Hi, the regional forest fire service wants a small unmanned reconnaissance aeroplane from us, about 30 a year. They work from clearings without a runway, looking for fires and stranded people. Sometimes they want silence, so it has to stop its engine, glide, and start again in the air. Take-off mass is 40 kg at most, with up to 5 kg of that for sensors. It should loiter at 70 km/h, dash at 130 and stay up for 5 hours. The camera must look straight down, 45 degrees ahead and 50 degrees to either side, and hold steady. Their cameras and radios run on 28 V.

They keep their catapult. It pushes at 10 g through two forks made for a 16 mm round bar, 245 mm apart between centres. They also keep their landing nets, so the span must stay under 4.6 m to pass between the posts. Where there's no net, or the engine has failed, it must get down on any rough clearing without wrecking the camera, and fly again the next day. Taken apart, no piece may be longer than 2.5 m, because it travels in a van. Expect rain, and anything from -15 to +40 °C.

On money, aim for 40,000 euros each in parts and work, without the camera. At 30 a year I don't want to pay for expensive tooling. Their own workshop will do the repairs with saws, drills and a glue bench, so keep that in mind.

---

**Two hard moments for 40 kg**

Flight is the mild case. I take 3.8 g for it, as for light aeroplanes. The catapult gives 40 kg × 10 g = 3.9 kN through the forks. A descent at 5 m/s brings ½ × 40 × 5² = 500 J to the ground. Those two decide the structure, and the van decides where it comes apart.

**Petrol, above the wing**

Electric drive fails on mass. At a glide ratio of 12 (assumed) the drag at 70 km/h is 33 N, or 0.64 kW. At 60% efficiency, five hours take 5.3 kWh, and at 0.2 kWh/kg that is 27 kg of battery. A 70 cc two-stroke twin gives 6.8 N m × 733 rad/s = 5 kW.

A propeller in the nose would meet the net first, so I put a pusher on a pylon above the wing. It is 470 mm across. Its lowest tip is at z 306 and the fuselage's crown there would be at about 308, so the deck is hollowed, which leaves about 40 mm. The price is a high thrust line: 125 N × 0.29 m = 36 N m nose down about the wing. The tailplane is set 2.5° nose down against it.

**A wing for 70 km/h**

With 1.74 m² the lift coefficient at 70 km/h is 392 N / (232 Pa × 1.74 m²) = 0.97. I expect a stall at 1.25. A wing of 1.4 m² would need 1.21 and leave nothing for a gust.

Each wing slides onto a square joiner of 23.6 mm and is held by one M6 bolt. At 3.8 g the root carries about 0.5 kN m, so 500,000 / 2,190 mm³ = 230 MPa. Aluminium 6061 yields at 276, which is too close; 7075 yields at about 500. The spars are square 6061 tubes.

**Skins from sheet, not from cloth**

Six large skins for 30 aircraft are 180 a year. Glass-epoxy would be stiffer, but each skin costs hours of laying up. Polycarbonate sheet formed over a simple half tool takes far less work, and that settles it at this price. Covers, tail and fittings are sintered in PA12, which needs no tools. Most frames and all ribs are laser-cut birch plywood, which a glue bench can repair.

Polycarbonate brings three problems:

- **It is soft.** Stringers back the upper wing skin, straps back the fuselage seams, and plywood sills of 6 × 8 mm stiffen the edges of the belly openings and, to starboard, the rim under the nose cover.
- **It grows.** A wing skin moves 0.08 mm a kelvin against its spars. Of the ribs, only the first is bonded to the main spar. The others slide, and the tip has 5 mm of play against 2.8 mm of shrinkage from +20 to -15 °C.
- **Petrol attacks it.** The fuel is in a 5.3 litre bladder inside a PA12 case, and anything that weeps leaves through a tube in the keel.

**Down on its back**

Rough clearings rule out a rolling landing, and the engine may have failed, so a parachute does this job. Hung upright, the aircraft would land on its camera. The riser therefore holds it by the belly at the centre of gravity, and it lands inverted.

Four 8 mm stainless hoops on the nacelle fold over 110 mm at 6 to 3 kN: 4.5 kN × 0.11 m = 495 J. That is just short of the 500 J, and the weight adds up to 392 N × 0.11 m = 43 J as the canopy slackens. The cage's head meets its base after about 113 mm, so the hoops must be made taller and the firewall's sum redone. The start is 15 g. The force enters a bent channel of 3 mm aluminium, the firewall, which also carries the engine. With 1.4 kN of ground drag its narrow part sees (6 kN × 62 mm + 1.4 kN × 336 mm) / 6,170 mm³ - 9.5 MPa of compression = 127 MPa at the flanges' edges, against a yield of 193.

The belly hatch is hinged at its rear edge, so the air throws it open once a spring has pushed the front edge out. The opening shock of 6 g is 2.4 kN on a release rated at 4 kN. In the net, a nose hook with four steel barbs holds the aircraft.

**The catapult's bar**

A 16 mm bar of 7075, 270 mm long, crosses the fuselage. The forks push 18.5 mm outside its sleeve: 1,950 N × 18.5 mm / 402 mm³ = 90 MPa. A saddle spreads the push into both shells, and two plywood longerons lead it forward.

**A camera in the belly notch**

Roll and tilt each have a direct-drive motor of 0.5 N m, without gear play to spoil the picture. The camera sits 20 mm to port and offsets most of the tilt motor's weight on the starboard side. A 1 kg camera 10 mm out of balance would ask 0.1 N m. Pins stop both axes 5 to 7° past their range, so the leads can't wind up.

**Surfaces and servos**

Each of the six surfaces has its own servo and a 1:1 pushrod. The aileron is the hardest. With an assumed coefficient of 0.25 at 130 km/h it needs 798 Pa × 0.074 m² × 0.072 m × 0.25 = 1.1 N m. The servo gives 1.0 continuously and 2.4 at peak, so full throw at full speed is for short moments only.

**Power with the engine off**

A 500 W starter-generator on the crank feeds the bus. The steady consumers, without servos and gimbal motors, draw about 100 W. A 25.2 V, 21 Ah battery (530 Wh) carries the glide and restarts the engine. As it runs down, the bus falls from 29.4 V at most to 21 V, so a converter on the power board holds 28 V for the camera platform, video processor and radio. Together they take 8 A at most, and it gives 10. Autopilot, hatch latch and canopy release are each fed from both bus and battery. Leads run through holes in the frames, and those to wings and tail halves plug in as the halves slide on.

**Bought parts**

Engine, propeller, servos, motors, bearings, camera, electronics except the power board, bladder, pump and parachute are bought.

**Building it and getting back in**

The centre section is bonded first, with joiner, firewall, tank case and deck. It goes into the starboard shell with the other frames, and the port shell closes it. What wears or leaks goes in afterwards. The sensor platform hangs on four screws and drops out of the belly. Pump and bladder come up through the opening under the deck lid, and the battery sits under the nose cover.

**Check against the brief**

The model below still lacks the smaller battery, the taller hoops and the platform's move aft. All three hold up its release, and so does the check of the nose rim to port.

- **Take-off mass 40 kg:** to be tested. I estimate 36.5 kg dry, which leaves 3.5 kg of fuel.
- **5 kg of sensors:** possible within the mass, at the cost of fuel. Platform, camera and video processor take 3.1 kg of it.
- **5 hours:** to be tested with that camera fit, at an estimated 3.5 kg / 0.55 kg an hour = 6.4 hours. With the full 5 kg aboard only 1.6 kg of fuel remains, about 3 hours: missed. The battery must be cut to a third, which frees 0.53 kWh / 0.2 kWh/kg × 2/3 = 1.8 kg for fuel: 3.4 kg / 0.55 kg an hour = 6.2 hours, less what the other changes weigh, and to be tested. That also leaves a third of the time with the engine off, and equipment from further aft must take the battery's place, as ballast in the nose would eat the gain.
- **70 and 130 km/h:** to be tested. The stall is estimated at 62 km/h. Thrust at 130 is 75 N against an estimated drag of 60 N.
- **Silent glide and restart:** to be tested with the smaller battery, also at -15 °C.
- **Camera view:** met straight down and to 50° on each side. The platform rolls on to 60°, where the belly's port edge just touches the view. At 45° ahead it is met only in part: the lenses' axes clear the belly's edge up to about 48°, but from about 38° that edge covers some of the larger lens. The platform must move aft from that edge, by a distance to be worked out for the whole lens; the longer yoke will flex more, and the platform must still clear the opening's rear edge when it is drawn out. How steadily the platform holds is to be tested.
- **28 V:** met by rating. On the battery the bus has 25.2 V nominal and falls with the charge to 21 V, but the converter takes 18 to 36 V and holds 28 V for their equipment. The two are to be tested together as the battery runs down.
- **Catapult:** the 16 mm bar fits the forks, reaching 12.5 mm past the centre of each, and has 90 MPa by calculation against a yield of about 500. The bonded saddle behind it is to be tested at 10 g.
- **Net:** the span of 4.17 m is under the 4.6 m that the posts allow: met. The catch itself is to be tested.
- **Longest piece:** met, the fuselage with 2.23 m of the 2.5 m allowed.
- **Rough clearing, flying the next day:** to be tested by dropping one with the taller hoops. The hoop cage is used up each time and must be replaced.
- **Rain and temperature:** to be tested. The play covers the cold by calculation, and the closed bays have drain holes.
- **40,000 euros:** not costed. Bought parts, material and hours must be added up before release. Formed sheet, sintered fittings and laser-cut plywood serve it, and so do easy repairs: their workshop can saw and glue sheet and plywood, but needs sintered parts and hoop cages as spares.

Weak spots that stay open: flutter is estimated from 50 m/s, against 36 m/s at full speed, and needs a ground vibration test. Engine cooling in a long climb is only estimated, and the cylinders' temperature must be measured at full power before release.

One more fails by calculation: bare, the rim under the nose cover may dimple from about 9 g in a landing, and the landing starts at 15 g. To starboard a plywood sill backs it. With 20 mm of shell (assumed) it raises the rim's stiffness in bending from 0.031 to 4.3 N m² and in compression from 92 to 524 kN. The strain at which the rim gives way grows by √(4.3 / 0.031) × 92 / 524 = 2.1, and 9 g × 2.1 = 19 g; the drop test must confirm it. To port the heat sink leaves no room for a sill, and whether its seat carries the rim there is to be checked.

design.py (build123d, millimetres) builds the pieces and their assembly, and ends with product, the parts list, where each made piece names the folder of its shop programs. Its other words: bodies: what moves as one, the first standing still; joins: how the copies of a body hold; joints: a tree, each at 0 in the pose drawn; after: joints that move first; flexible: thin and springy; stops: copies that meet at the end of a range; loops: pins that close a linkage; followers: pushed along until they touch; springs: their two ends; cables: drawn only; order: each copy with the way it comes from, and how far; show: about six seconds of the product at work; in_place: wound, tied or threaded where it sits; yearly: how many are made in a year; spec: the ratings, loads, sizes and flows of such a product; drives: what moves each axis; tools: tool points with their payload; balances: it walks, flies, swims or balances. Part 1 of 6:

FILE: design.py
"""X runs aft from the net hook, y to starboard, z up from the chin pod."""
import math
from bisect import bisect
from functools import cache
from itertools import accumulate

from build123d import *

WALL = 2  # fuselage, cowls and covers
BOND, GAP = 0.15, 0.3  # bond line; gap at a cover or fairing
RIM = 0.08  # half the bond line between two half shells
DRAFT = 2.6  # of the half shells at their rim
PLY, THICK_PLY = 4, 6
LAP, STRAP_T = 12, 1.2  # every seam of the shells is backed by a strap or flange: its lap on each side, its thickness

# Round bodies along x. Rows: x, half width, keel, widest line, crown, fullness below and above
HULL = [(116, 3, 207, 210, 213, 2, 2), (118, 17, 193, 210, 228, 2, 2), (125, 34, 178, 210, 246, 2, 2), (142, 53, 163, 210, 266, 2.1, 2.1),
        (180, 72, 150, 210, 288, 2.2, 2.2), (250, 87, 134, 210, 308, 2.3, 2.4), (340, 97, 124, 208, 322, 2.2, 2.5), (440, 103, 120, 206, 329, 2.2, 2.6),
        (560, 107, 116, 204, 331, 2.5, 2.7), (680, 109, 98, 202, 329, 4, 2.8), (800, 110, 90, 200, 324, 5, 2.8), (1020, 110, 90, 200, 313, 5, 3),
        (1290, 106, 95, 205, 303, 4.2, 3), (1600, 93, 123, 220, 303, 3.4, 2.7), (1900, 75, 161, 238, 306, 3.2, 2.6), (2260, 52, 209, 260, 312, 3.4, 2.6)]
BELLY = [(262, 22, 146, 158, 170, 2, 2), (300, 56, 127, 150, 180, 2.4, 2), (360, 80, 114, 146, 190, 3, 2), (450, 93, 108, 146, 200, 3.2, 2),
         (540, 99, 108, 150, 205, 3.2, 2), (620, 95, 116, 158, 205, 3.2, 2), (680, 72, 130, 164, 200, 3, 2)]
NACELLE = [(789, 4, 562, 566, 570, 2, 2), (792, 20, 546, 566, 586, 2, 2), (802, 40, 526, 565, 606, 2, 2), (824, 62, 506, 563, 628, 2.1, 2.1),
           (867, 90, 490, 558, 648, 2.3, 2.2), (925, 114, 482, 550, 655, 2.6, 2.2), (985, 128, 479, 545, 649, 3, 2.2), (1040, 132, 482, 543, 632, 3, 2.3),
           (1080, 126, 489, 542, 611, 3, 2.4), (1106, 110, 500, 541, 591, 3, 2.5)]
BLISTER = [(170, 3, 276, 280, 284, 2, 2), (174, 15, 266, 282, 300, 2, 2), (192, 29, 260, 286, 323, 2, 2), (230, 37, 262, 293, 343, 2, 2),
           (275, 34, 272, 299, 341, 2, 2), (320, 23, 286, 304, 331, 2, 2), (356, 6, 302, 309, 316, 2, 2)]
POD = [(232, 3, 45, 48, 51, 2, 2), (235, 14, 33, 48, 61, 2, 2), (249, 29, 16, 49, 72, 2, 2), (288, 40, 0, 49, 80, 2, 2), (340, 37, 5, 48, 77, 2, 2),
       (400, 23, 22, 47, 67, 2, 2), (438, 10, 37, 46, 56, 2, 2), (447, 3, 43, 46, 49, 2, 2)]
DOME = [(1300, 3, 297, 300, 303, 2, 2), (1304, 11, 290, 300, 310, 2, 2), (1320, 19, 284, 300, 320, 2, 2), (1345, 21, 282, 300, 327, 2, 2),
        (1364, 16, 286, 300, 322, 2, 2), (1372, 9, 292, 300, 311, 2, 2), (1374, 3, 297, 300, 303, 2, 2)]
BULLET = [(2038, 8, 310, 314, 318, 2, 2), (2046, 22, 300, 313, 326, 2, 2), (2068, 42, 290, 312, 334, 2, 2), (2105, 56, 286, 310, 338, 2, 2),
          (2145, 50, 290, 308, 329, 2, 2), (2185, 30, 298, 306, 314, 2, 2)]
# Streamlined bodies along z. Rows: z, leading edge, trailing edge, half thickness, taper toward the trailing edge
PYLON = [(272, 478, 1160, 90, 0), (300, 506, 1150, 82, 0), (325, 536, 1140, 69, 0), (350, 571, 1130, 62, 0), (400, 654, 1120, 57, 0),
         (443, 728, 1120, 55, 0), (470, 772, 1120, 56, 0.05), (495, 808, 1120, 61, 0.2), (522, 832, 1120, 76, 0.3)]
FIN = [(278, 1648, 2204, 34, 0.7), (300, 1672, 2200, 25, 0.7), (320, 1702, 2197, 18, 0.7), (350, 1736, 2192, 16, 0.7), (443, 1833, 2176, 14, 0.7), (460, 1850, 2173, 13.5, 0.7)]
FIN_CAP = [(443.3, 1833, 2176, 14, 0.55), (500, 1886, 2164, 12, 0.55), (540, 1924, 2156, 10, 0.55), (556, 1946, 2153, 8, 0.55), (564, 1972, 2151, 5, 0.55), (567, 2010, 2149, 2, 0.55)]
STRUT = [(50, 240, 437, 33, 0.7), (64, 241, 429, 32, 0.68), (72, 245, 423, 26, 0.6), (80, 248, 420, 22.5, 0.55), (92, 248, 418, 21, 0.55), (110, 245, 418, 21, 0.55),
         (145, 236, 422, 23, 0.55)]  # its foot blends into the pod
SHELL_TOP, TAIL_END, COWL_SEAM, COWL_END = 443, 2238, 985, 1102

# Openings routed in both half shells, as seen from the side. Corners: x, z, radius
NOSE_CUT = [(100, 140), (146, 150, 12), (162, 178, 20), (186, 188, 20), (204, 228, 60), (240, 257, 60), (280, 260, 100), (390, 252, 200),
            (440, 254, 40), (474, 284, 60), (488, 315, 60), (493, 360), (100, 360)]
SENSOR_CUT = [(558, 70), (558, 129, 11), (672, 166, 40), (700, 164, 30), (810, 106, 11), (812, 70)]
SCOOP = [(984, 500), (982, 400, 300), (992, 305, 60), (1050, 264, 120), (1170, 262, 300), (1270, 289, 300), (1335, 325), (1335, 500)]
HATCH_CUT = [(1361, 70), (1361, 132, 11), (1718, 172, 11), (1738, 102)]  # parachute bay
HATCH_GAP = 0.8

# Frames, by their front faces
FRAME_X = {"nose": 222, "sensor": 547, "tank": 816, "front wing": 922.2, "rear wing": 951.8, "cradle": 1110, "launch": 1160, "bay": 1335, "latch": 1740, "boom": 1960}
HARNESS = {"sensor": (52, 262), "tank": (60, 262), "front wing": (61, 279), "rear wing": (61, 279), "launch": (56, 241), "bay": (48, 256), "latch": (36, 262), "boom": (22, 266)}
HARNESS_HOLE = 28
# Sills keep the shells' free edges from buckling: at the two belly openings between frames, and to starboard under the nose cover up to its arch. x and z of their ends
SILLS = {"sensor": ((FRAME_X["sensor"] + PLY + 1, 171), (FRAME_X["tank"] - 1, 171)), "bay": ((FRAME_X["bay"] + PLY + 2, 137), (FRAME_X["latch"] - 2, 182)), "nose": ((240, 248), (436, 248))}
SILL_WIDTH = 8
TRAY_Z, TRAY_END, TRAY_NOTCH = 176, 502, (482, 32)  # the notch bares the gimbal driver's plugs: front, half width
TRAY_BEARER = (240, 490, 10, 320)  # front, back, depth, place of its beam
TANK = (825, 1155, 89, 114, 226)  # front, back, half width, floor, top: the case of a bladder of 5.3 litres, for 6 hours
TANK_WALL, TANK_CORNER, BLADDER_WALL = 2, 42, 0.5
HAND_HOLE = (1050, 60, 96, 6)  # the bladder is drawn out through it: x, diameter; its collar's diameter and height
BLADDER_FLANGE, PUMP_COVER, PUMP_SCREWS = (70, 2, 0.4), (88, 3), (6, 79)  # diameter, thickness, squeeze; diameter, thickness; count, circle
WELL, HOSE_WAY = 7, (-53, 12, 7)  # depth of the well round the cover; its way down into the case: y, width, depth of the bladder's dent
DRAIN_TUBE = (14, 1, 30, 14)  # from the case through the keel: diameter, wall, length, y
TANK_BAND, TANK_PAD, CRADLE_TOP = (36, 3), (100, 30, 194), 239  # sponge rubber, squeezed by a third: width, thickness; width, height, z
LONGERON = (100, 158, 216)  # inner face, lower and upper edge; the two lead the catapult's push past the wing's opening
LAUNCH_BAR = (16, 270, 196)  # diameter, length, height; the catapult's carriage pushes on it with 3.9 kN
LAUNCH_SADDLE = (23, 70, 162, 214, 7)  # sleeve diameter; length, lower and upper edge and thickness of its pads
FILLER = (68, 8, 18)  # on the skid's starboard flank, where a spill drips clear: z, diameter, pitch of its screws
KEEL_WAY = (36, 105)  # through the frames: width, top
LIMBER_HOLE = (-16, 10)  # the boom drains through its frames to the hatch's seam: y, diameter
STATIC_PORT = (1700, 228, 5)  # one on each side of the boom, where the air has its free pressure: x, z, diameter
DECK_OPENING, DECK_LID = (1002, 1258, 58), (1.5, 322)  # to the pump and the bladder: front, back, half width; thickness, upper edge
DECK_SCREWS = ((1017, 70), (1100, 72), (1222, 70))  # x, y; the first pair holds the lid's front against the suction behind the pylon
DECK_TIE = (1246, 248)  # behind the wing the deck panel is solid between root plate and shell: front, lower edge

# Wing, in its own frame: the origin is on the main spar at the centre line
SPAR_X, SPAR_Z, DIHEDRAL, INCIDENCE, CHORD_DROP = 940, 250, 1.5, 2, 13.5
ROOT, KINK, TIP_SEAM = 90, 1300, 1944
LEADING = (-190, 0.092, 0.175)  # at the centre line; sweep inside and outside the kink
TRAILING = (291, 0.052)
# At 40 kg and 70 km/h the wing works at a lift coefficient of 0.97; it stalls at 1.25, which is 62 km/h
HALF_THICKNESS, CAMBER = 0.051, 0.033  # shares of the chord
WING_WALL = {1: 1.4, -1: 0.95}  # upper and lower skin
NOSE_STRIP = (0.8, 13)  # laps the skins' seam at the leading edge, by 15 or more on each: thickness, depth
# The skins grow by 0.08 mm a kelvin against the spars. Stringers and webs are of the skins' plastic, and all ribs but the first, and the tip, slide on the spars
WEB_T, SPLICE_PLAY, TIP_PLAY = 1.5, 2.5, 5
# Stringers stand between the skins and keep the upper one from buckling up to 3.8 g. Rows: first and last rib, x at each
STRINGERS = [(1, 8, -128, 62), (1, 3, -74, -49), (1, 4, -24, -24), (5, 7, 36, 74), (1, 8, 42, 135), (1, 8, 103, 195)]
MAIN_SPAR = (30, 3, 1089)  # square tube: size, wall, outer end
OUTER_SPAR = (20, 1.5, 852, 1972, 40, 4)  # square tube: size, wall, inner and outer end, x at the inner end, sweep
OUTER_SPAR_DROP, SPLICE_T = 7, 18  # below the main spar's axis; thickness of the wedge that joins the two
JOINER = (23.6, 280)  # square; half length
WING_BOLT_Y, JOINER_BOLT_Y = 250, 30
RIB_Y = (91, 340, 600, 853, 1085, 1373, 1640, 1899)
WING_PINS_X, WING_PIN = (-140, 196), 8
WING_LEAD_X, WING_LEAD_SWEEP = 150, 0.02
ROOT_PLATE = (786, FRAME_X["bay"] - 0.1, 83, 222, 277, 266)  # front, back, inner face, lower edge, upper edge ahead of and behind the hollow
WING_NOTCH = (218, 284)  # in the frames, for the wing's root: lower and upper edge
AILERON = (860, 1891, 72, 8.3)  # inner and outer end, chord behind the hinge, nose radius
AILERON_WALL, HINGE_ROD, HINGE_BUSH = 1, 3, (4.5, 5, 7.5, 0.75)  # bush: its seat, length, flange and its thickness
# Tip rows: y, leading and trailing edge, half thickness, camber. Winglet rows: y, z, leading and trailing edge, half thickness
TIP = [(1975, 62, 395, 16, 11), (2005, 105, 399, 13, 8), (2030, 175, 407, 8.5, 4), (2047, 252, 421, 5, 0)]
WINGLET = [(2042, -3, 248, 423, 5), (2088, 123, 373, 459, 3)]
WINGLET_CANT, TIP_ON_BED = 70, 24

# Tail, in its own frame
TAIL_SET = 2.5  # nose down about its tube, against the high thrust line
TAIL_Z, TAIL_HINGE_X, TAIL_LEADING, TAIL_SWEEP = 303, 2312, 2098, 0.094
TAIL_HALF, TAIL_NOSE, TAIL_FLAT, TAIL_CHORD, TAIL_EDGE, TAIL_WALL = 11, 62, 40, 62, 0.8, 1.2  # the flat sides end TAIL_FLAT ahead of the hinge
TAIL_SEAM, TAIL_BEND_Y, TAIL_BEND_R, TAIL_FOOT_Z, TAIL_FOOT_LEADING, RUDDER_RAKE = 375, 470, 53, 17, 2194, 1
TAIL_NOSE_R, TAIL_GAP, TAIL_BORE = 6.6, (1, 1.5), 3.2  # gap at a surface's nose and ends; its hinge bore
ELEVATOR = (70, 445)
RUDDER = (4, 216)  # below the bend
TAIL_TUBE = (14, 2, 600, 2156)  # diameter, wall, length, x
TAIL_PIN = (5, 130, 2222, 299)  # diameter, length, x, z
TAIL_SCREW_Y, TAIL_LEAD, TAIL_LEAD_HOLE, TAIL_PLUG_Y = 153, (2188, 299), 10, 36
FIN_SCREWS_X, FIN_SCREW_Z = (1947, 2020, 2090), 464

# A servo station: the origin is on the hinge, x aft, z toward the arm. Arm and horn are equal, so the ratio is 1:1
LINK, ARM, ARM_T, BALL_W = 60, 18, 3, 5
SERVO = (-26.5, 9, 8, 41, 15)  # case, about its output: front, back, top, bottom, thickness
SERVO_EARS = (-30, 12.5, 15, 17.5)  # the two holes; the two faces
SERVO_HATCH = (-98, -41, -14, 48, 9.5, 11)
SERVO_HATCH_SCREWS = ((-92, -9.5), (-46, 43))
AILERON_SERVO_Y, AILERON_SERVO_TILT, ELEVATOR_SERVO_Y, RUDDER_SERVO_DROP = 1147, 0.6, 203, 42
HORN_TAB = (7, 30)

# Power plant
CRANK_Z, PROP_X, PROP_R, PROP_HUB = 541, 1144, 235, 24
PROP_PITCH, ROOT_ANGLE = 406, 55  # at 7,000 rpm: 75 N at 130 km/h, 125 N at 70 km/h
BLADE = [(18, 24, 16), (50, 28, 11), (95, 34, 7), (150, 37, 5), (205, 33, 3.5), (229, 29, 2.5), (PROP_R, 18, 1.5)]  # radius, chord, thickness; the twist follows the pitch
PROP_BOLTS = (6, 29)  # count, circle
# The power unit weighs 4.7 kg. On its mounts it moves 0.41 mm a g at the baffle: 2.8 at 3.8 g and full torque, 6.1 at the landing's 15 g; the silencer 5.6
MOUNT_PITCH, MOUNT, MOUNT_END, MOUNT_THREAD = (46, 86), (30, 20), 2, (8, 20, 8)  # in y and z; diameter, height; its steel ends; size, stud, tapped depth
# The firewall is a channel. The damper's 6 kN with 1.4 kN of drag bend it with 0.9 kN m over the pylon's floor, at 130 MPa
FIREWALL_T, FIREWALL_HALF, FIREWALL_FOOT, FIREWALL_TOP = 3, 44, 236, 636
FIREWALL_FLANGE = [(30, FIREWALL_FOOT, 4), (76, 420, 20), (76, 452, 20), (64, 488, 20), (64, 604, 20), (58, FIREWALL_TOP, 8)]  # depth, z, radius
FLOOR_Z, FLOOR_T = 441, 3  # shuts the pylon under the nacelle: upper face, thickness
FLOOR_FRONT = 708  # its flange ends blunt under the pylon's leading edge
FLANGE_PLAY = 0.4  # on each side of the firewall's bent flanges in the floor's slots, filled with thickened epoxy
LEAD_GROMMET = (14, 10, 18, 1.5)  # hole, bore, lip and its thickness
PHASE_WAY, FLANGE_WAY, FLOOR_WAYS, FUEL_WAY = 464, (893, 602), (903, 22), (966, -33)  # grommets: z in the firewall's web; x and z in its flanges; x and y in the floor
FINS = (14, 42, 4, 1.4, 60)  # of a cylinder: count, first, pitch, thickness, square
BAFFLE = (1058, 1.5, 11)  # in the rear cowl, so that the air must pass the fins: x, thickness, gap to the engine
SEAL, SEAL_BUTTON = (2, 1), (4, 5.4, 1.6)  # silicone on the baffle's front: thickness, gap to the engine; stem, head and its height
SEAL_BUTTONS = [(30, 53), (76, 48), (116, 0), (36, -46)]  # y, and z above the crank
GENERATOR_X, GENERATOR_LENGTH, GENERATOR_BOLTS = FRAME_X["front wing"] + MOUNT[1], 43, 77
CRANKCASE_X = GENERATOR_X + GENERATOR_LENGTH
THROTTLE = (1015, 22, 594)
SILENCER = (1035, 427, 78, 130)  # x, z, diameter, length; 9.5 clear of the heat shield
EXHAUST_X, EXHAUST_Y, EXHAUST_PIPE, EXHAUST_HOLE = 1030, 48, 20, 52  # the hole is the rear cowl's
SHIELD = (985.5, 380, 475.5, 1038, 1)  # heat shield: front face, lower edge, underside of its roof, rear end, thickness
SHIELD_HALF, SHIELD_R, SHIELD_SLOT = (54, 77), 3, 30  # half widths of wall and roof; bend radius; round the pipes
SHIELD_TAIL, SHIELD_TAIL_SCREWS = (1022, 1076, 476.8), ((1048, 0), (1068, 44), (1068, -44))  # its rear half, on the rear cowl: front, back, underside
SHIELD_SCREWS = [(y, z) for z in (390, 466) for y in (30, -30)]
INLET = [(848, 551, 7), (966, 589, 8), (962, 512, 8)]
INLET_FLOOR, INLET_THROAT = 80, (945, 975, 521, 581)  # the throat: from and to in x and in z
COWL_SCREWS = ((972, 627), (973, 536))  # x, z
SKIRT_SCREW, NOSE_SCREW = (829, 469), (446, 277)
NECK_BLEND, POD_FLANGE = 20, (229, 430, 31, 1.5)  # radius between pylon and nacelle; the chin pod's flange: front, back, half width, thickness
# Turned pieces as (radius, z), z along the axis
GENERATOR_HOUSING = [(15, 0), (65, 0), (65, 5), (42, 5), (42, 43), (35.5, 43), (35.02, 42.5), (35.02, 13), (33.5, 13), (33.5, 5), (15, 5)]
ROTOR_HUB = [(6.01, 0), (19.5, 0), (19.98, 0.5), (19.98, 22), (22, 22), (22, 25), (10, 25), (10, 29), (6.5, 29), (6.01, 28.5)]
PROP_WASHER = [(5.1, 0), (24, 0), (24, 4), (23, 5), (5.1, 5)]

# Landing damper. The aircraft comes down on its back with 500 J; the four hoops fold over 110 mm under 6 to 3 kN, and the cage is renewed.
# The starter first parks the propeller with one blade toward the deck, which keeps the other two 70 mm clear of the ground.
# A hoop as (straight, bend angle, bend radius), from the base to the head
DAMPER_X, DAMPER_Z, HOOP_D, HOOP_START = 964, 655, 8, (10, 11)
HOOP = [(22, 75, 16), (3, 43, 125), (8, 14, 60), (4, 48, 16), (6.5, 0, 0)]
DAMPER_BASE = [(0, -25), (15.5, -25), (16, -24.5), (16, 0), (31, 0), (31, 4), (28, 6), (28, 16), (30, 18), (30, 21), (28, 23), (0, 23)]
DAMPER_HEAD = [(0, -8), (8, -8), (11, -5), (11, 5), (13, 7), (13, 23), (11, 25), (0, 25)]
DAMPER_PLATE, DAMPER_SCREWS_X = (865, 988, 12), (873, 886, 899)  # between the firewall's flanges: front, back, thickness
DAMPER_STUD, DAMPER_LEAD, TOUCHDOWN_SWITCH = (10, 24), (976, -36, 8), (6, 14, 10)  # thread, length; x, y and size of the plug; diameter, length, height in the head
DAMPER_STUD_DEPTH, DAMPER_SCREW_DEPTH, DAMPER_EYE_DEPTH = 17, 17, 9.5  # of their tapped holes

# Net hook
HOOK_TIP, HOOK_RISE, HOOK_ROD = (8, 123), 4.8, (10, 17, 190)  # rod: diameter, from and to along the hook
HOOK_HEAD = [(0, 0), (2, 0), (6, 3), (9, 9), (9, 28), (8, 29), (5.05, 29), (5.05, 17), (0, 17)]
BARB = (4, 11, 7, 70, 5, 58)  # diameter, place along the hook, first leg, bend angle, bend radius, second leg
HOOK_SOCKET = (168, 228, 20)  # front, back, width
HOOK_PIN_AT = 178
HOOK_SCREWS, KEEL_BLOCK = ((175, 5), (209, -5)), (36, 164)  # x and y; half width and top
KEEL_SCREW = (139, -14)  # x and y of the nose cover's screw underneath

# The neutral point lies at x 1043; trim plates set the centre of gravity 8 to 15% of the mean chord (433) ahead of it
TRIM, TRIM_PLATES, TRIM_BOLTS = (-26, 211, 66, 56, 6), 4, 36  # y, z, width, height, thickness; count; pitch

# Heat sink on the port side of the nose: centre of its back, yaw, size
SINK_AT, SINK_YAW, SINK = (376, -101, 219), 3, (232, 58, 9)
SINK_SCREWS = (5, 44, 47, 8)  # in a row, pitch, between the rows, shift aft
SINK_GROOVES = (2.5, 6, 1, 35, 17)  # width, pitch, depth, slant, half height of the field
SKID = ((815, 1125, 57, 97), (889, 1087, 27, 38, 52))  # top: front, back, half width, z; sole: front, back, half width, z front and back

# Sensor platform but for its port cheek
GIMBAL = (645, 165)  # x and z where the axes cross
CHEEK_PORT, CHEEK_STARBOARD, GIMBAL_T = -58, 33, 3  # outer faces
YOKE_T, YOKE_R = 8, 14  # thickness and bend radius: the camera yaws by 0.04 degrees a g on it; 70 MPa at one and a half times the landing's 15 g
SENSOR_PLATE, SENSOR_HOLE = (82, 3, 92), 73  # the whole platform hangs on it: square, thickness, circle of its screws; in the frame, for the roll motor
SHAFT_OUT, MOTOR_BOLTS, SHAFT_BOLTS, BUSH_HOLE = 10, 66, 17, 9.5
MOTOR_HOUSING = [(16.5, 0), (35.5, 0), (36, -0.5), (36, -33), (30.5, -33), (30.02, -32.5), (30.02, -13.5), (28.7, -13.5), (28.7, -8), (19, -8), (18.52, -7.5), (18.52, -1), (16.5, -1)]
MOTOR_CAP = [(12.5, -31), (29.5, -31), (29.99, -31.5), (29.99, -33), (36, -33), (36, -37), (22, -37), (22, -42.5), (14, -42.5), (14, -38), (10.5, -38), (10.5, -37), (12.015, -37), (12.015, -31.5)]
MOTOR_SHAFT = [(4.5, SHAFT_OUT), (12, SHAFT_OUT), (12.505, SHAFT_OUT - 0.5), (12.505, -8), (14, -8), (14, -9.5), (18, -9.5), (18, -11.5), (16.48, -11.5), (16.48, -25.5),
               (8.7, -25.5), (8.7, -31), (7.505, -31), (7.505, -41.5), (7, -42), (4.5, -42)]
ROLL_RANGE, TILT_RANGE, OVERRUN = (-60, 60), (-20, 90), 5  # the stops lie this far past each range, so that the leads can't be wound up without power
ROLL_PIN, TILT_PIN, PIN_PRESS = (8, 16, 23, 0.5), (5, 12, 21, 1), 0.02  # stop pins in the yoke: diameter, length, radius, gap to the motor's face; their interference
CAMERA, CAMERA_GAP = (76, 64, 44, 52), 8  # length, width, above and below the tilt axis; room for its lead beside the cradle
CAMERA_SCREWS = (44, 40)

# Parachute bay
HATCH_HINGE, HATCH_OPENS, LATCH_AT = (1730, 131), 182.1, (1349.5, 0, 122)  # hinged at the back, so that the air throws it open
LIP, LATCH_PLAY, BUFFER_X = 5, 0.65, 1962
KNUCKLE, KNUCKLE_HALF, LEAF_HALF = 6, 14, 24  # radius; half widths
EJECTOR = (1392, 108, 30, 22)  # x and z of its foot, stroke, length of its guide
EJECTOR_FOOT, EJECTOR_STEM = (17, 3), 7.6
EJECTOR_SPRING = (1.4, 14, 16, 85, 35)  # wire, outside, coils, free and fitted length: 61 N shut, 24 N at the end of the stroke
PACK = (1435, 127.5, 230, 120, 108, 6.4)  # x and z of its lower front edge, length, width, height, slope
PACK_PAD = (30, 80, 4)  # on each of its two bearers, faced with hook-and-loop tape that holds it on the catapult: length, width, thickness
RELEASE_AT, RELEASE_CASE, RELEASE_EARS = (1000, 0, 82), (30, 30, 28), (40, 6)  # its top, under the centre of gravity; length, width, height; pitch, thickness
RELEASE_PIVOT, RELEASE_THROAT, RELEASE_LEAD = (-9, -22), 8, (10.5, -8)  # y and z; width; x and y
ANCHOR_T = 10
RISER_NOTCH = (-26, 8, 9)  # in the hatch's front edge: y, width, depth
WIRE_AERIAL = [(496, 220), (555, 209), (627, 196), (704, 188), (791, 184), (880, 179), (961, 174), (1060, 169)]  # along the port side: x, z

# Equipment: place of the middle of the foot, size, screw pitch
EAR, CAPTIVE_NUT = (7, 8, 3), (6, 14, 1)  # a unit's ear: beyond its screw, half width, thickness; barrel, flange and its thickness
BATTERY = ((297, 6, TRAY_Z + PLY), (94, 124, 110), 108)
AUTOPILOT = ((418, -32, TRAY_Z + PLY), (100, 40, 24), 112)
GIMBAL_DRIVER = ((450, -3, TRAY_Z), (60, 28, 16), 44)
STANDOFF = 8
BOARD = ((416, 46, TRAY_Z + PLY + STANDOFF), (96, 72, 1.6), (86, 62))
CONVERTER = (58, 37, 13)  # in the middle of the power board, between its plugs: length, width, height
STARTER = ((843, 0, FLOOR_Z), (80, 48, 28), 92)
IGNITION = ((FRAME_X["front wing"] - FIREWALL_T, 0, CRANK_Z), (60, 48, 24), 72)
VIDEO = ((FRAME_X["tank"], -10, 242), (90, 66, 36), 102)
RADIO = ((30, 0), (130, 32, 24), 116)
PILOT_CAMERA, PILOT_SPACER, PILOT_WINDOW = (26, 186), 20, (22, 1)  # y, z; length; diameter, thickness
PITOT = (3, 245, 264, 100)  # diameter, front and rear end, height; it takes the total pressure only, at the leading edge of the chin pod's strut
# The power board's plugs, about its middle
PLUGS = {"battery": (-40, 12), "generator": (40, 12), "switch": (-40, -12), "controls": (-27, -29), "safety": (-7, -29), "radio": (9, -29), "gimbal": (40, -12),
         "engine": (25, -29), "port servos": (-26, 29), "starboard servos": (0, 29), "recovery": (26, 29)}


# ---------------------------------------------------------------- shapes that many pieces are drawn with

def sin(degrees):
    return math.sin(math.radians(degrees))


def cos(degrees):
    return math.cos(math.radians(degrees))


def tan(degrees):
    return math.tan(math.radians(degrees))


def block(x0, x1, y0, y1, z0, z1):
    return Solid.make_box(x1 - x0, y1 - y0, z1 - z0, Plane((x0, y0, z0)))


def rod(d, start, end):
    way = Vector(end) - Vector(start)
    return Solid.make_cylinder(d / 2, way.length, Plane(start, z_dir=way))


def peg(d, z0, z1, place=Location()):
    return place * rod(d, (0, 0, z0), (0, 0, z1))


def facing(at, way, x=None):
    """The place at a point, with its z along way."""
    return Location(Plane(at, x_dir=x, z_dir=way))


def spot(place, *local):
    return (place * Pos(*local)).position


def heading(place, *local):
    return spot(place, *local) - place.position


def port(place):
    """The mirror image of a starboard place, for the mirrored piece or one that is symmetric about its XZ plane."""
    plane = Plane(place)
    origin, x, z = (Vector(v.X, -v.Y, v.Z) for v in (plane.origin, plane.x_dir, plane.z_dir))
    return facing(origin, z, x)


def both(*places):
    return [side for place in places for side in (place, port(place))]


def ring_of(count, circle, start=45):
    return [(circle / 2 * cos(start + 360 * k / count), circle / 2 * sin(start + 360 * k / count)) for k in range(count)]


def outline(corners):
    """A face from its corners (u, v) or (u, v, radius)."""
    points, marks = [Vector(c[0], c[1]) for c in corners], []
    for k, (here, corner) in enumerate(zip(points, corners)):
        back, on = (points[k - 1] - here).normalized(), (points[(k + 1) % len(points)] - here).normalized()
        radius, half = (*corner, 0)[2], math.acos(back.dot(on)) / 2
        leg = radius / math.tan(half)
        marks.append((here + back * leg, here + (back + on).normalized() * (radius / math.sin(half) - radius), here + on * leg) if radius else (here,))
    edges = []
    for mark, following in zip(marks, marks[1:] + marks[:1]):
        edges += [Edge.make_three_point_arc(*mark)] if len(mark) == 3 else []
        edges.append(Edge.make_line(mark[-1], following[0]))
    face = Face(Wire(edges))
    return face if face.normal_at().Z > 0 else -face


def shifted(corners, by):
    """The corners of an outline, moved outward."""
    points, out = [Vector(c[0], c[1]) for c in corners], []
    sense = math.copysign(1, sum(points[k - 1].cross(p).Z for k, p in enumerate(points)))
    for k, here in enumerate(points):
        a, b = (here - points[k - 1]).normalized(), (points[(k + 1) % len(points)] - here).normalized()
        new = here + Vector((a + b).Y, -(a + b).X) * (sense * by / (1 + a.dot(b)))
        out.append((new.X, new.Y, *(r + by * math.copysign(1, sense * a.cross(b).Z) for r in corners[k][2:])))
    return out


def across(face, y0=-200, y1=200):
    """A side view (x, z), drawn out along y."""
    return Solid.extrude(Plane.XZ.offset(-y0) * face, (0, y1 - y0, 0))


def plate(sketch, thickness):
    with BuildPart() as part:
        extrude(sketch, thickness, dir=(0, 0, 1))
    return part.part


def turned(profile):
    with BuildPart() as part:
        with BuildSketch(Plane.XZ):
            add(outline(profile))
        revolve(axis=Axis.Z)
    return part.part


def mirrored(piece):
    with BuildPart() as part:
        add(piece.mirror(Plane.XZ))
    return part.part


def smooth(points):
    return Edge.make_spline(points, parameters=list(range(len(points))))


def closed(curve, *corners):
    """A curve, closed by straight lines through the corners."""
    path = [curve @ 1, *corners, curve @ 0]
    return Wire([curve, *(Edge.make_line(a, b) for a, b in zip(path, path[1:]))])


# ---------------------------------------------------------------- the skin

def eased(rows, count):
    """Rows on curves that pass through the given ones and never overshoot them."""
    steps = [math.hypot(b[0] - a[0], max(abs(v - u) for u, v in zip(a[1:5], b[1:5]))) ** 0.6 for a, b in zip(rows, rows[1:])]
    rates = [[(v - u) / h for u, v in zip(a, b)] for a, b, h in zip(rows, rows[1:], steps)]
    slopes = [rates[0], *([2 * p * q / (p + q) if p * q > 0 else 0 for p, q in zip(a, b)] for a, b in zip(rates, rates[1:])), rates[-1]]
    out = []
    for i in range(count):
        s, k = i * sum(steps) / (count - 1), 0
        while k < len(steps) - 1 and s > steps[k]:
            s, k = s - steps[k], k + 1
        t, h = s / steps[k], steps[k]
        out.append([(1 + 2 * t) * (1 - t) ** 2 * a + t * (1 - t) ** 2 * h * p + t * t * (3 - 2 * t) * b + t * t * (t - 1) * h * q
                    for a, b, p, q in zip(rows[k], rows[k + 1], slopes[k], slopes[k + 1])])
    return out


def oval(row, less=0, draft=0, count=16):
    """The starboard half of a section across x, from keel to crown."""
    x, half, keel, mid, crown, below, above = row
    half, fine = half - less, []
    for k in range(201):
        c, s = math.cos(k * math.pi / 200), math.sin(k * math.pi / 200) * (0 < k < 200)
        n, high = (below, mid - keel - less) if c > 0 else (above, crown - mid - less)
        y = half * s ** (2 / n)
        fine.append(Vector(x, y, mid - (high - y * tan(draft)) * math.copysign(abs(c) ** (2 / n), c)))
    run = [0, *accumulate((b - a).length for a, b in zip(fine, fine[1:]))]
    spots = [(bisect(run, s := run[-1] * k / count) - 1, s) for k in range(1, count)]
    return [fine[0], *(fine[i] + (fine[i + 1] - fine[i]) * ((s - run[i]) / (run[i + 1] - run[i])) for i, s in spots), fine[-1]]


def drop(row, less=0, sweep=0, count=24):
    """The starboard half of a streamlined section across z, from nose to tail."""
    z, front, back, half, taper = row
    front, back = front + less / cos(sweep), back - less
    shares = [(1 - math.cos(math.pi * k / count - 0.4 * math.sin(2 * math.pi * k / count))) / 2 for k in range(count + 1)]  # closest at nose and tail
    widths = [math.sqrt(u * (1 - u)) * (1 - taper * u) for u in shares]
    widest = max(math.sqrt(k * (100 - k)) / 100 * (1 - taper * k / 100) for k in range(101))
    return [Vector(front + (back - front) * u, (half - less) * w / widest, z) for u, w in zip(shares, widths)]


def grown(grid, by, axis):
    """Each section moved out in its own plane, so that the surface moves by that much along its normal."""
    out, image = [], lambda p: Vector(p.X, -p.Y, p.Z)
    for i, ring in enumerate(grid):
        before, after, wide, moved = grid[max(i - 1, 0)], grid[min(i + 1, len(grid) - 1)], [image(ring[1]), *ring, image(ring[-2])], []
        for j, point in enumerate(ring):
            along = wide[j + 2] - wide[j]
            flat, normal = along.cross(Vector(axis)).normalized(), along.cross(after[j] - before[j]).normalized()
            moved.append(point + flat * (by / max(abs(normal.dot(flat)), 0.3) * (1 if axis[0] else -1)))
        out.append(moved)
    return out


def lofted(grid, plinth=0):
    """The whole body through half sections; with a plinth, the starboard half, standing that deep on drafted walls."""
    wires = []
    for ring in grid:
        if plinth:
            out, down = (ring[-1] - ring[0]).normalized() * plinth * tan(5), Vector(0, -plinth, 0)
            wires.append(closed(smooth(ring), ring[-1] + down + out, ring[0] + down - out))
        else:
            wires.append(Wire([smooth(ring), smooth([Vector(p.X, -p.Y, p.Z) for p in ring[::-1]])]))
    return Solid.make_loft(wires)


def round_body(rows, less=0, count=16):
    return lofted([oval(row, less) for row in eased(rows, count)])


@cache
def skin(name, out=0.0, plinth=0):
    """One of the bodies that the shells are cut from. out: how far its surface lies outside the shell's inner face."""
    if name in ("pylon", "fin"):
        rows, count, sweep = {"pylon": (PYLON, 16, 57), "fin": (FIN, 10, 46)}[name]
        return lofted(grown([drop(row, WALL - min(out, 0), sweep) for row in eased(rows, count)], max(out, 0), (0, 0, 1)), plinth)
    rows, first, count = {"hull": (HULL, 2, 40), "belly": (BELLY, 0, 12), "nacelle": (NACELLE, 2, 16)}[name]
    return lofted(grown([oval(row, WALL, DRAFT * (name != "nacelle")) for row in eased(rows[first:], count)], out, (1, 0, 0)), plinth)


def meet(body, start, way):
    """Where a ray from inside leaves a body, and the normal there."""
    hits = [hit for hit in body.shell().find_intersection_points(Axis(start, way)) if (hit[0] - Vector(start)).dot(Vector(way)) > 0]
    return min(hits, key=lambda hit: (hit[0] - Vector(start)).length)


def on_skin(name, x, z, level=False):
    """The place on the starboard side where a cover's screw bears, in a shallow spot face."""
    point, normal = meet(skin(name, WALL), (x, 0, z), (0, 1, 0))
    way = Vector(0, normal.Y, normal.Z).normalized() if level else normal
    return facing(point - way * (0.3 + 3 * abs(normal.X) * level), way)


# ---------------------------------------------------------------- fuselage

SPAR_FRAME = Pos(SPAR_X, 0, SPAR_Z) * Rot(DIHEDRAL, 0, 0)
WING_FRAME = SPAR_FRAME * Pos(0, 0, -CHORD_DROP) * Rot(0, INCIDENCE, 0)
TAIL_FRAME = Pos(TAIL_TUBE[3], 0, TAIL_Z) * Rot(0, -TAIL_SET, 0) * Pos(-TAIL_TUBE[3], 0, -TAIL_Z)
SINK_FRAME = facing(SINK_AT, (-sin(SINK_YAW), -cos(SINK_YAW), 0), (cos(SINK_YAW), -sin(SINK_YAW), 0))
SEAT_FRONT, SWITCH_PAD = SINK[0] / 2 + 26, 6


def fuselage_body(out, plinth=0):
    return skin("hull", out, plinth).fuse(*(skin(name, out, plinth) for name in ("belly", "pylon", "fin")))


@cache
def wing_opening():
    """Where the wing's root passes the shell, in side view."""
    margin, y = 1.3, ROOT + 11
    front, back = leading(ROOT) - margin, trailing(y + 11)
    shares = [(k / 16) ** 2 for k in range(17)]
    side = lambda x, z: Vector(spot(WING_FRAME, x, y, z).X, spot(WING_FRAME, x, y, z).Z)
    upper, lower = ([side(front + (back - front) * u, wing_height(ROOT, u, way) + way * (margin + 0.5 * (1 - u)) * (u > 0)) for u in shares] for way in (1, -1))
    end = Edge.make_three_point_arc(lower[-1], side(back + margin + WING_WALL[1] + RIM, 0), upper[-1])
    return Face(Wire([smooth(upper[::-1] + lower[1:]), end]))


def sink_window(gap=BOND):
    front, back, half = spot(SINK_FRAME, -SEAT_FRONT, 0, 0).X, spot(SINK_FRAME, SINK[0] / 2, 0, 0).X, SINK[1] / 2
    z = SINK_AT[2]
    return outline(shifted([(front, z - half, 18), (back, z - half, 5), (back, z + half, 5), (front, z + half, 18)], gap))


# Holes across both half shells: x, z, diameter
SHELL_HOLES = [(FRAME_X["launch"] + PLY + LAUNCH_SADDLE[0] / 2 + 1, LAUNCH_BAR[2], LAUNCH_BAR[0] + 0.5)]
TAIL_HOLES = [(*tuple(spot(TAIL_FRAME, x, 0, z))[::2], d) for x, z, d in ((TAIL_TUBE[3], TAIL_Z, TAIL_TUBE[0] + 1), (*TAIL_LEAD, TAIL_LEAD_HOLE), (*TAIL_PIN[2:], TAIL_PIN[0] + 1))]
SIDE_HOLE_DEPTH = 30
RELEASE_SCREWS = [(RELEASE_AT[0], way * RELEASE_EARS[0] / 2) for way in (1, -1)]
RELEASE_WAY = (RELEASE_AT[0] + RELEASE_LEAD[0], RELEASE_LEAD[1])
DRAIN, DRAIN_TUBE_AT = (870, -22), (HAND_HOLE[0], DRAIN_TUBE[3])  # x, y
NOSE_DRAIN = (460, DRAIN[1], 100)  # under the lowest place of the nose bay


@cache
def static_port():
    return facing(*meet(skin("hull", WALL), (STATIC_PORT[0], 0, STATIC_PORT[1]), (0, 1, 0)))


def side_holes(way):
    """Holes in one half only, as (start, direction, diameter): for the screws of net hook and release, for leads, drains and the static port."""
    in_keel = [*((at, 5.5) for at in RELEASE_SCREWS), (RELEASE_WAY, 5), (DRAIN, 5), (DRAIN_TUBE_AT, DRAIN_TUBE[0] + 0.25)]
    holes = [*(((x, y, 132), (0, 0, 1), 4.5) for x, y in HOOK_SCREWS), *(((*at, 80), (0, 0, 1), d) for at, d in in_keel), ((300, 8, 108), (0, 0, 1), 8), ((1328, 8, 312), (0, 0, -1), 6)]
    holes += [(NOSE_DRAIN, (0, 0, 1), 5), *((tuple(spot(place, 0, 0, 10)), tuple(heading(place, 0, 0, -1)), STATIC_PORT[2]) for place in both(static_port()))]
    return [hole for hole in holes if way * hole[0][1] > 0]


def bores(holes, more=0):
    return [peg(d + more, 0, SIDE_HOLE_DEPTH, facing(at, way)) for at, way, d in holes]


@cache
def half_shell():
    with BuildPart() as shell:
        add(fuselage_body(WALL, 3))
        add(fuselage_body(0, 6), mode=Mode.SUBTRACT)
        add(block(0, TAIL_END, RIM, 200, 0, SHELL_TOP), mode=Mode.INTERSECT)
        add([across(outline(cut)) for cut in (NOSE_CUT, SENSOR_CUT, SCOOP, HATCH_CUT)], mode=Mode.SUBTRACT)
        add(across(wing_opening(), ROOT - 4, 200), mode=Mode.SUBTRACT)
        add([rod(d, (x, -5, z), (x, 200, z)) for x, z, d in SHELL_HOLES + TAIL_HOLES], mode=Mode.SUBTRACT)
    return shell.part


def make_starboard_shell():
    with BuildPart() as shell:
        add(half_shell())
        add(bores(side_holes(1)), mode=Mode.SUBTRACT)
    return shell.part


def make_port_shell():
    with BuildPart() as shell:
        add(half_shell().mirror(Plane.XZ))
        add(across(sink_window(), -200, -60), mode=Mode.SUBTRACT)
        add(bores(side_holes(-1)), mode=Mode.SUBTRACT)
    return shell.part


def lining(room, *bodies):
    """What lies within room of a thin layer that is bonded to the shells' inner face."""
    with BuildPart() as layer:
        add([skin(name, -BOND) & room for name in bodies])
        for name in bodies:
            add(skin(name, -BOND - STRAP_T), mode=Mode.SUBTRACT)
    return layer.part


def strap(corners, *bodies):
    """Backs the seam of the half shells within an outline in side view. It widens round the holes that lie in its way."""
    side = outline(corners)
    holes = [hole for way in (1, -1) for hole in side_holes(way) if abs(hole[0][1]) < LAP + hole[2] / 2 and side.is_inside(hole[0][::2])]
    with BuildPart() as part:
        add(lining(across(side, -LAP, LAP).fuse(*bores(holes, LAP)) & across(side) if holes else across(side, -LAP, LAP), *bodies))
        if holes:
            add(bores(holes), mode=Mode.SUBTRACT)
    return part.part


def keel_strap(front, back, *bodies):
    return strap([(front + BOND, 70), (back - BOND, 70), (back - BOND, 210), (front + BOND, 210)], "hull", *bodies)


FIN_STRAP_X = 1660  # where it meets the crown strap


def make_nose_strap():
    return keel_strap(FRAME_X["nose"] + PLY, FRAME_X["sensor"], "belly")


def make_tank_strap():
    return keel_strap(FRAME_X["tank"] + PLY, ANCHOR_X)


def make_keel_strap():
    return keel_strap(ANCHOR_X + ANCHOR_T, FRAME_X["bay"])


def make_boom_strap():
    return keel_strap(1770, TAIL_TUBE[3] - 20)


def make_pylon_strap():
    front, top = NOSE_CUT[-2][0] + 2, FLOOR_Z - FLOOR_T - LAP - BOND
    return strap([(front, 300), (560, 300), (760, top), (front, top)], "hull", "pylon")


def make_crown_strap():
    front = FRAME_X["bay"] + PLY + BOND
    return strap([(front, 280), (FIN_STRAP_X, 280), (FIN_STRAP_X, 320), (front, 320)], "hull")


def make_fin_strap():
    front = FIN_STRAP_X + GAP
    return strap([(front, 285), (1692, 285), (1760, 350), (1855, SHELL_TOP), (front, SHELL_TOP)], "hull", "fin")


def section_of(name, x, thickness, z):
    """The room inside a body for a frame between x and x + thickness, as (y, z), less the bond line."""
    half, body = [], skin(name)
    top, bottom, side = ((meet(body, (x, 0.01, z), way)[0] - Vector(x, 0, z)).length for way in ((0, 0, 1), (0, 0, -1), (0, 1, 0)))
    for k in range(25):
        way = Vector(0, side * sin(k * 7.5), -(bottom if k < 12 else top) * cos(k * 7.5)).normalized()
        reach = min((point - Vector(at, 0.01, z)).length - BOND / normal.dot(way) for at in (x, x + thickness) for point, normal in [meet(body, (at, 0.01, z), way)])
        half.append(Vector(way.Y * reach * (0 < k < 24), z + way.Z * reach))
    return Face(Wire([smooth(half[::-1]), smooth([Vector(-p.X, p.Y) for p in half])]))


NUT_SEAT = CAPTIVE_NUT[0] / 2 + 0.1


def frame_place(name):
    return facing((FRAME_X[name], 0, 0), (1, 0, 0), (0, 1, 0))


def frame_sketch(name, thickness=PLY):
    """A frame as (y, z), with the hole for the harness and, at the wing, the notches for its roots."""
    with BuildSketch() as frame:
        add(section_of("hull", FRAME_X[name], thickness, 215 if FRAME_X[name] < 1700 else 240))
        if name in HARNESS:
            with Locations(HARNESS[name]):
                Circle(HARNESS_HOLE / 2, mode=Mode.SUBTRACT)
        if ROOT_PLATE[0] < FRAME_X[name] < 1240:
            inner, (low, high) = ROOT_PLATE[2] - 0.1 if FRAME_X[name] < ROOT_PLATE[1] else ROOT - 1, WING_NOTCH
            for side in (1, -1):
                add(outline([(side * y, z) for y, z in ((ROOT - 1, low), (130, low), (130, high), (inner, high), (inner, ROOT_PLATE[3] - 0.1), (ROOT - 1.1, ROOT_PLATE[3] - 0.1))]), mode=Mode.SUBTRACT)
    return frame.sketch


TRIM_HOLES = [(TRIM[0] + way * TRIM_BOLTS / 2, TRIM[1]) for way in (1, -1)]


def strap_notch(name, way):
    """As (y, z): in a frame's crown (way 1) or keel (-1), for the strap that passes it."""
    height = lambda y: way * min(way * meet(skin("hull", -2 * BOND - STRAP_T), (FRAME_X[name] + x, y, 230), (0, 0, way))[0].Z for x in (0, PLY))
    edge = [Vector(y, height(abs(y) + 0.01)) for y in (k / 2 * (LAP + GAP) for k in range(-2, 3))]
    with BuildSketch() as notch:
        add(Face(closed(smooth(edge), *(point + Vector(0, 10 * way) for point in (edge[-1], edge[0])))))
    return notch.sketch


def make_trim_plate():
    with BuildPart() as trim:
        with BuildSketch():
            RectangleRounded(*TRIM[2:4], 8)
            with GridLocations(TRIM_BOLTS, 0, 2, 1):
                Circle(3.3, mode=Mode.SUBTRACT)
        extrude(amount=TRIM[4])
    return trim.part


def make_nose_frame():
    with BuildPart() as frame:
        with BuildSketch():
            add(frame_sketch("nose"))
            add(outline([(-100, 236), (100, 236), (100, 330), (-100, 330)]), mode=Mode.SUBTRACT)
            with Locations(PILOT_CAMERA):
                Circle(4, mode=Mode.SUBTRACT)
                with GridLocations(0, 28, 1, 2):
                    Circle(1.7, mode=Mode.SUBTRACT)
            with Locations(*TRIM_HOLES):
                Circle(3.2, mode=Mode.SUBTRACT)
        extrude(amount=PLY)
    return frame.part

def make_sensor_frame():
    with BuildPart() as frame:
        with BuildSketch():
            add(frame_sketch("sensor"))
            add(section_of("belly", FRAME_X["sensor"], PLY, 150) & outline([(-120, 90), (120, 90), (120, 185), (-120, 185)]))
            with Locations((0, GIMBAL[1])):
                Circle(SENSOR_HOLE / 2, mode=Mode.SUBTRACT)
                with Locations(*ring_of(4, SENSOR_PLATE[2])):
                    Circle(NUT_SEAT, mode=Mode.SUBTRACT)
            with Locations((-25, 265)):
                Circle(35, mode=Mode.SUBTRACT)
            add(strap_notch("sensor", 1), mode=Mode.SUBTRACT)
        extrude(amount=PLY)
    return frame.part


def make_tank_frame():
    with BuildPart() as frame:
        with BuildSketch():
            add(frame_sketch("tank"))
            with Locations((-15, 288)):
                SlotOverall(70, 24, mode=Mode.SUBTRACT)
            with Locations(*[(VIDEO[0][1] + way * VIDEO[2] / 2, VIDEO[0][2]) for way in (1, -1)]):
                Circle(NUT_SEAT, mode=Mode.SUBTRACT)
        extrude(amount=PLY)
    return frame.part


def tank_section(more):
    with BuildSketch() as section:
        with Locations((0, (TANK[3] + TANK[4]) / 2)):
            RectangleRounded(2 * (TANK[2] + more), TANK[4] - TANK[3] + 2 * more, TANK_CORNER + more)
    return section.sketch


def round_the_tank(sketch):
    """A frame with the window for the tank in its band, and the notches for the longerons."""
    inner, low, _ = LONGERON
    with BuildSketch() as frame:
        add(sketch)
        add(tank_section(TANK_BAND[1]), mode=Mode.SUBTRACT)
        for side in (1, -1):
            add(outline([(side * y, z) for y, z in ((inner - 0.1, low - 0.1), (130, low - 0.1), (130, WING_NOTCH[0] + 1), (inner - 0.1, WING_NOTCH[0] + 1))]), mode=Mode.SUBTRACT)
    return frame.sketch


def keel_way(width=KEEL_WAY[0], top=KEEL_WAY[1]):
    return outline([(-width / 2, 80), (width / 2, 80), (width / 2, top, 4), (-width / 2, top, 4)])


def wing_frame_sketch(name):
    with BuildSketch() as frame:
        add(round_the_tank(frame_sketch(name, THICK_PLY)))
        add(keel_way(2 * LAP + 6, 98), mode=Mode.SUBTRACT)  # limber hole, over the strap
        with Locations((JOINER_BOLT_Y, SPAR_Z), (-JOINER_BOLT_Y, SPAR_Z)):
            Circle(3.2, mode=Mode.SUBTRACT)
    return frame.sketch


FIREWALL_BOLTS = [(side * JOINER_BOLT_Y, z) for z in (SPAR_Z, 420) for side in (1, -1)]
PYLON_WAY = (0, 345, 44, 100)  # lightens frame and firewall: y, z, width, height


def make_front_wing_frame():
    x = FRAME_X["front wing"]
    side = [Vector(min(meet(skin("pylon"), (at, 0, z), (0, 1, 0))[0].Y for at in (x, x + THICK_PLY)) - 1.5 * BOND, z) for z in (292, 305, 320, 335, 355, 380, 410, SHELL_TOP - 2)]
    with BuildPart() as frame:
        with BuildSketch():
            add(wing_frame_sketch("front wing"))
            add(Face(Wire([smooth(side), Edge.make_line(side[-1], (-side[-1].X, side[-1].Y)), smooth([Vector(-p.X, p.Y) for p in side[::-1]]), Edge.make_line((-side[0].X, side[0].Y), side[0])])))
            with Locations(*FIREWALL_BOLTS[2:]):
                Circle(3.2, mode=Mode.SUBTRACT)
            with Locations(PYLON_WAY[:2]):
                SlotOverall(PYLON_WAY[3], PYLON_WAY[2], rotation=90, mode=Mode.SUBTRACT)
        extrude(amount=THICK_PLY)
    return frame.part


def make_rear_wing_frame():
    return plate(wing_frame_sketch("rear wing"), THICK_PLY)


def make_cradle_frame():
    """Carries the tank's rear end, and steadies longerons and root plates."""
    with BuildPart() as frame:
        with BuildSketch():
            add(round_the_tank(frame_sketch("cradle", THICK_PLY)))
            add([outline([(-130, CRADLE_TOP), (130, CRADLE_TOP), (130, 330), (-130, 330)]), keel_way()], mode=Mode.SUBTRACT)
        extrude(amount=THICK_PLY)
    return frame.part


def make_longeron():
    """As (x, z), from the tank frame to the launch frame, in line with the saddle's pad: 5.5 MPa at the launch."""
    front, back, (_, low, high) = FRAME_X["tank"] + PLY + 0.1, FRAME_X["launch"] - 0.1, LONGERON
    return plate(outline([(front, low), (back, low), (back, high), (front, high)]), THICK_PLY)


def make_launch_frame():
    with BuildPart() as frame:
        with BuildSketch():
            add(frame_sketch("launch"))
            add(outline([(-130, 260.5), (130, 260.5), (130, 330), (-130, 330)]), mode=Mode.SUBTRACT)
            with Locations((0, 148)):
                SlotOverall(130, 50, mode=Mode.SUBTRACT)
            add(keel_way(), mode=Mode.SUBTRACT)
        extrude(amount=PLY)
    return frame.part


ANCHOR_X = RELEASE_AT[0] - ANCHOR_T / 2


def anchor_sketch():
    with BuildSketch() as anchor:
        add(round_the_tank(section_of("hull", ANCHOR_X, ANCHOR_T, 215)))
        add(outline([(-130, LONGERON[2]), (130, LONGERON[2]), (130, 330), (-130, 330)]), mode=Mode.SUBTRACT)
    return anchor.sketch


def make_anchor_plate():
    """As (y, z): a frame under the tank. It leads the parachute's opening shock of 2.4 kN from the release into both shells and longerons."""
    with BuildPart() as anchor:
        extrude(anchor_sketch(), ANCHOR_T, dir=(0, 0, 1))
        add([rod(5, (y, 80, ANCHOR_T / 2), (y, TANK[3], ANCHOR_T / 2)) for _, y in RELEASE_SCREWS], mode=Mode.SUBTRACT)  # M5
    return anchor.part


def make_bay_frame():
    with BuildPart() as frame:
        with BuildSketch():
            add(frame_sketch("bay"))
            with Locations((54, 180), (-54, 180)):
                SlotOverall(84, 52, rotation=90, mode=Mode.SUBTRACT)
        extrude(amount=PLY)
    return frame.part


def drained_frame_sketch(name):
    y, d = LIMBER_HOLE
    keel, _ = meet(skin("hull"), (FRAME_X[name] + PLY, y, 230), (0, 0, -1))
    with BuildSketch() as frame:
        add(frame_sketch(name))
        with Locations((y, keel.Z)):
            Circle(d / 2, mode=Mode.SUBTRACT)
    return frame.sketch


def make_latch_frame():
    """Closes the parachute bay at the back, over the hatch's hinge."""
    return plate(drained_frame_sketch("latch"), PLY)


def make_boom_frame():
    with BuildPart() as frame:
        with BuildSketch():
            add(drained_frame_sketch("boom"))
            with Locations((0, 216)):
                SlotOverall(90, 52, mode=Mode.SUBTRACT)
            add(strap_notch("boom", -1), mode=Mode.SUBTRACT)
        extrude(amount=PLY)
    return frame.part


@cache
def sill_seat(name):
    """A starboard sill's place and length: x along it, y out through the shell, on which it stands square."""
    (x0, z0), (x1, z1) = SILLS[name]
    (front, _), (_, out), (back, _) = (meet(skin("hull"), (x, 0, z), (0, 1, 0)) for x, z in ((x0, z0), ((x0 + x1) / 2, (z0 + z1) / 2), (x1, z1)))
    return facing(front, (back - front).cross(out), back - front) * Pos(0, 0, -THICK_PLY / 2), math.floor((back - front).length)


def sill(name):
    """Its outer edge is bonded to the shell with thickened epoxy; the face grain runs along it."""
    place, length = sill_seat(name)
    shell_at = lambda x, z: spot(place.inverse(), meet(skin("hull"), spot(place, x, -SILL_WIDTH, z), heading(place, 0, 1, 0))[0]).Y
    outer = [Vector(x, min(shell_at(x, z) for z in (0, THICK_PLY)) - BOND) for x in (length * k / 12 for k in range(13))]
    inner = [point - Vector(0, SILL_WIDTH) for point in outer]
    with BuildPart() as part:
        with BuildSketch():
            add(Face(Wire([smooth(inner), Edge.make_line(inner[-1], outer[-1]), smooth(outer[::-1]), Edge.make_line(outer[0], inner[0])])))
        extrude(amount=THICK_PLY)
    return part.part


def make_sensor_sill():
    return sill("sensor")


def make_bay_sill():
    return sill("bay")


def make_nose_sill():
    return sill("nose")


def screw_spots(unit, way="x"):
    (x, y, _), _, pitch = unit
    return [(x + k * pitch / 2 * (way == "x"), y + k * pitch / 2 * (way == "y")) for k in (-1, 1)]


BOARD_SCREWS = [(BOARD[0][0] + i * BOARD[2][0] / 2, BOARD[0][1] + j * BOARD[2][1] / 2) for i in (-1, 1) for j in (-1, 1)]
TRAY_WAY = (484, 56)


def make_tray():
    front = FRAME_X["nose"] + PLY + 0.1
    side = [Vector(x, meet(skin("hull"), (x, 0, TRAY_Z), (0, 1, 0))[0].Y - BOND) for x in (front + (TRAY_END - front) * k / 8 for k in range(9))]
    with BuildPart() as tray:
        with BuildSketch():
            add(Face(Wire([smooth(side[::-1]), Edge.make_line(side[0], (front, -side[0].Y)), smooth([Vector(p.X, -p.Y) for p in side]), Edge.make_line((TRAY_END, -side[-1].Y), side[-1])])))
            with Locations(*screw_spots(GIMBAL_DRIVER), *BOARD_SCREWS):
                Circle(1.7, mode=Mode.SUBTRACT)
            with Locations(*screw_spots(BATTERY), *screw_spots(AUTOPILOT)):
                Circle(NUT_SEAT, mode=Mode.SUBTRACT)
            with Locations(TRAY_WAY, (TRAY_WAY[0], -TRAY_WAY[1])):
                Circle(10, mode=Mode.SUBTRACT)
            with Locations((TRAY_END, 0)):
                RectangleRounded(2 * (TRAY_END - TRAY_NOTCH[0]), 2 * TRAY_NOTCH[1], 8, mode=Mode.SUBTRACT)
        extrude(amount=PLY)
    return tray.part


def make_tray_bearer():
    """A ledge along each shell and a beam under the battery: the tray is bonded to them."""
    front, back, depth, beam = TRAY_BEARER
    with BuildPart() as bearer:
        add(skin("hull", -BOND) & block(front, back, -130, 130, TRAY_Z - depth, TRAY_Z))
        add(skin("hull", -7) - block(beam - 5, beam + 5, -130, 130, TRAY_Z - depth - 1, TRAY_Z + 1), mode=Mode.SUBTRACT)
    return bearer.part


def at_root(x, y):
    """A place on the mean line of the wing's root, its z along the span."""
    return WING_FRAME * facing((x, y, mean_line(ROOT, x)), (0, 1, 0), (1, 0, 0))


def root_plate_outline():
    """As (x, z); its upper edge runs under the deck panel."""
    front, back, _, low, high, rear = ROOT_PLATE
    return (outline([(front, low, 3), (back, low), (back, rear), (1100, rear), (1100, high), (front, high, 3)]) - outline(shifted(SCOOP, WALL + BOND))).face()


def make_root_plate():
    """Takes the wing's pins, and is the fuselage's upper longeron up to the bay frame: it carries the boom past the hollow in the landing."""
    middle = ROOT_PLATE[2] + THICK_PLY / 2
    with BuildPart() as root:
        with BuildSketch():
            add(root_plate_outline())
            with Locations((SPAR_X, SPAR_Z + middle * tan(DIHEDRAL))):
                Rectangle(JOINER[0] + 0.6, JOINER[0] + 0.8, mode=Mode.SUBTRACT)
            for x, d in (*((x, WING_PIN + 0.2) for x in WING_PINS_X), (WING_LEAD_X, 12)):
                at = at_root(x, middle).position
                with Locations((at.X, at.Z)):
                    Circle(d / 2, mode=Mode.SUBTRACT)
        extrude(amount=THICK_PLY)
    return root.part


def joiner_outline():
    """As (y, z) about the spar's centre: two arms that rise with the dihedral, their ends eased."""
    half, length = JOINER[0] / 2, JOINER[1]
    arm = [(u * cos(DIHEDRAL) - v * sin(DIHEDRAL), u * sin(DIHEDRAL) + v * cos(DIHEDRAL)) for u, v in ((length - 8, -half), (length, 2 - half), (length, half - 2), (length - 8, half))]
    return [(0, -half / cos(DIHEDRAL), 400), *arm, (0, half / cos(DIHEDRAL), 400), *[(-y, z) for y, z in arm[::-1]]]


def make_joiner():
    with BuildPart() as joiner:
        extrude(outline(joiner_outline()), JOINER[0])
        for side in (1, -1):
            add(peg(6.4, 0, JOINER[0], Pos(side * JOINER_BOLT_Y, 0)), mode=Mode.SUBTRACT)
            add(Rot(0, 0, side * DIHEDRAL) * rod(6, (side * WING_BOLT_Y, -20, JOINER[0] / 2), (side * WING_BOLT_Y, 20, JOINER[0] / 2)), mode=Mode.SUBTRACT)  # M6
    return joiner.part


def bar(d, length, wall=0):
    with BuildPart() as part:
        with BuildSketch():
            Circle(d / 2)
            if wall:
                Circle(d / 2 - wall, mode=Mode.SUBTRACT)
        extrude(amount=length)
    return part.part


def make_launch_bar():
    return bar(*LAUNCH_BAR[:2])


def make_launch_saddle():
    """Holds the launch bar, and passes its push to the launch frame and a bonded pad in each shell."""
    (x, z, _), (sleeve, length, low, high, thick) = SHELL_HOLES[0], LAUNCH_SADDLE
    front = FRAME_X["launch"] + PLY + 0.1
    with BuildPart() as saddle:
        add(skin("hull", -BOND) & block(front, front + length, -130, 130, low, high))
        add(skin("hull", -thick), mode=Mode.SUBTRACT)
        add(rod(sleeve, (x, -104, z), (x, 104, z)))
        add(rod(LAUNCH_BAR[0] + 0.3, (x, -130, z), (x, 130, z)), mode=Mode.SUBTRACT)
    return saddle.part


PUMP_FRAME = Pos(HAND_HOLE[0], 0, TANK[4] + HAND_HOLE[3])  # on the collar
TANK_INSERTS = [PUMP_FRAME * Pos(*at) for at in ring_of(*PUMP_SCREWS, 0)]
PUMP_PORTS = {"feed": (-20, -14), "filler": (0, -18), "plug": (0, 20)}  # on its cover: x, y
DRAIN_TUBE_FRAME = Pos(*DRAIN_TUBE_AT, TANK[3] + TANK_WALL - 0.2 - DRAIN_TUBE[2])


def tank_body(less=0):
    front, back = TANK[:2]
    with BuildPart() as tank:
        extrude(Plane.YZ.offset(front + less) * tank_section(-less), back - front - 2 * less, dir=(1, 0, 0))
        fillet([e for f in tank.faces().filter_by(Axis.X) for e in f.edges()], 16 - less)
    return tank.part
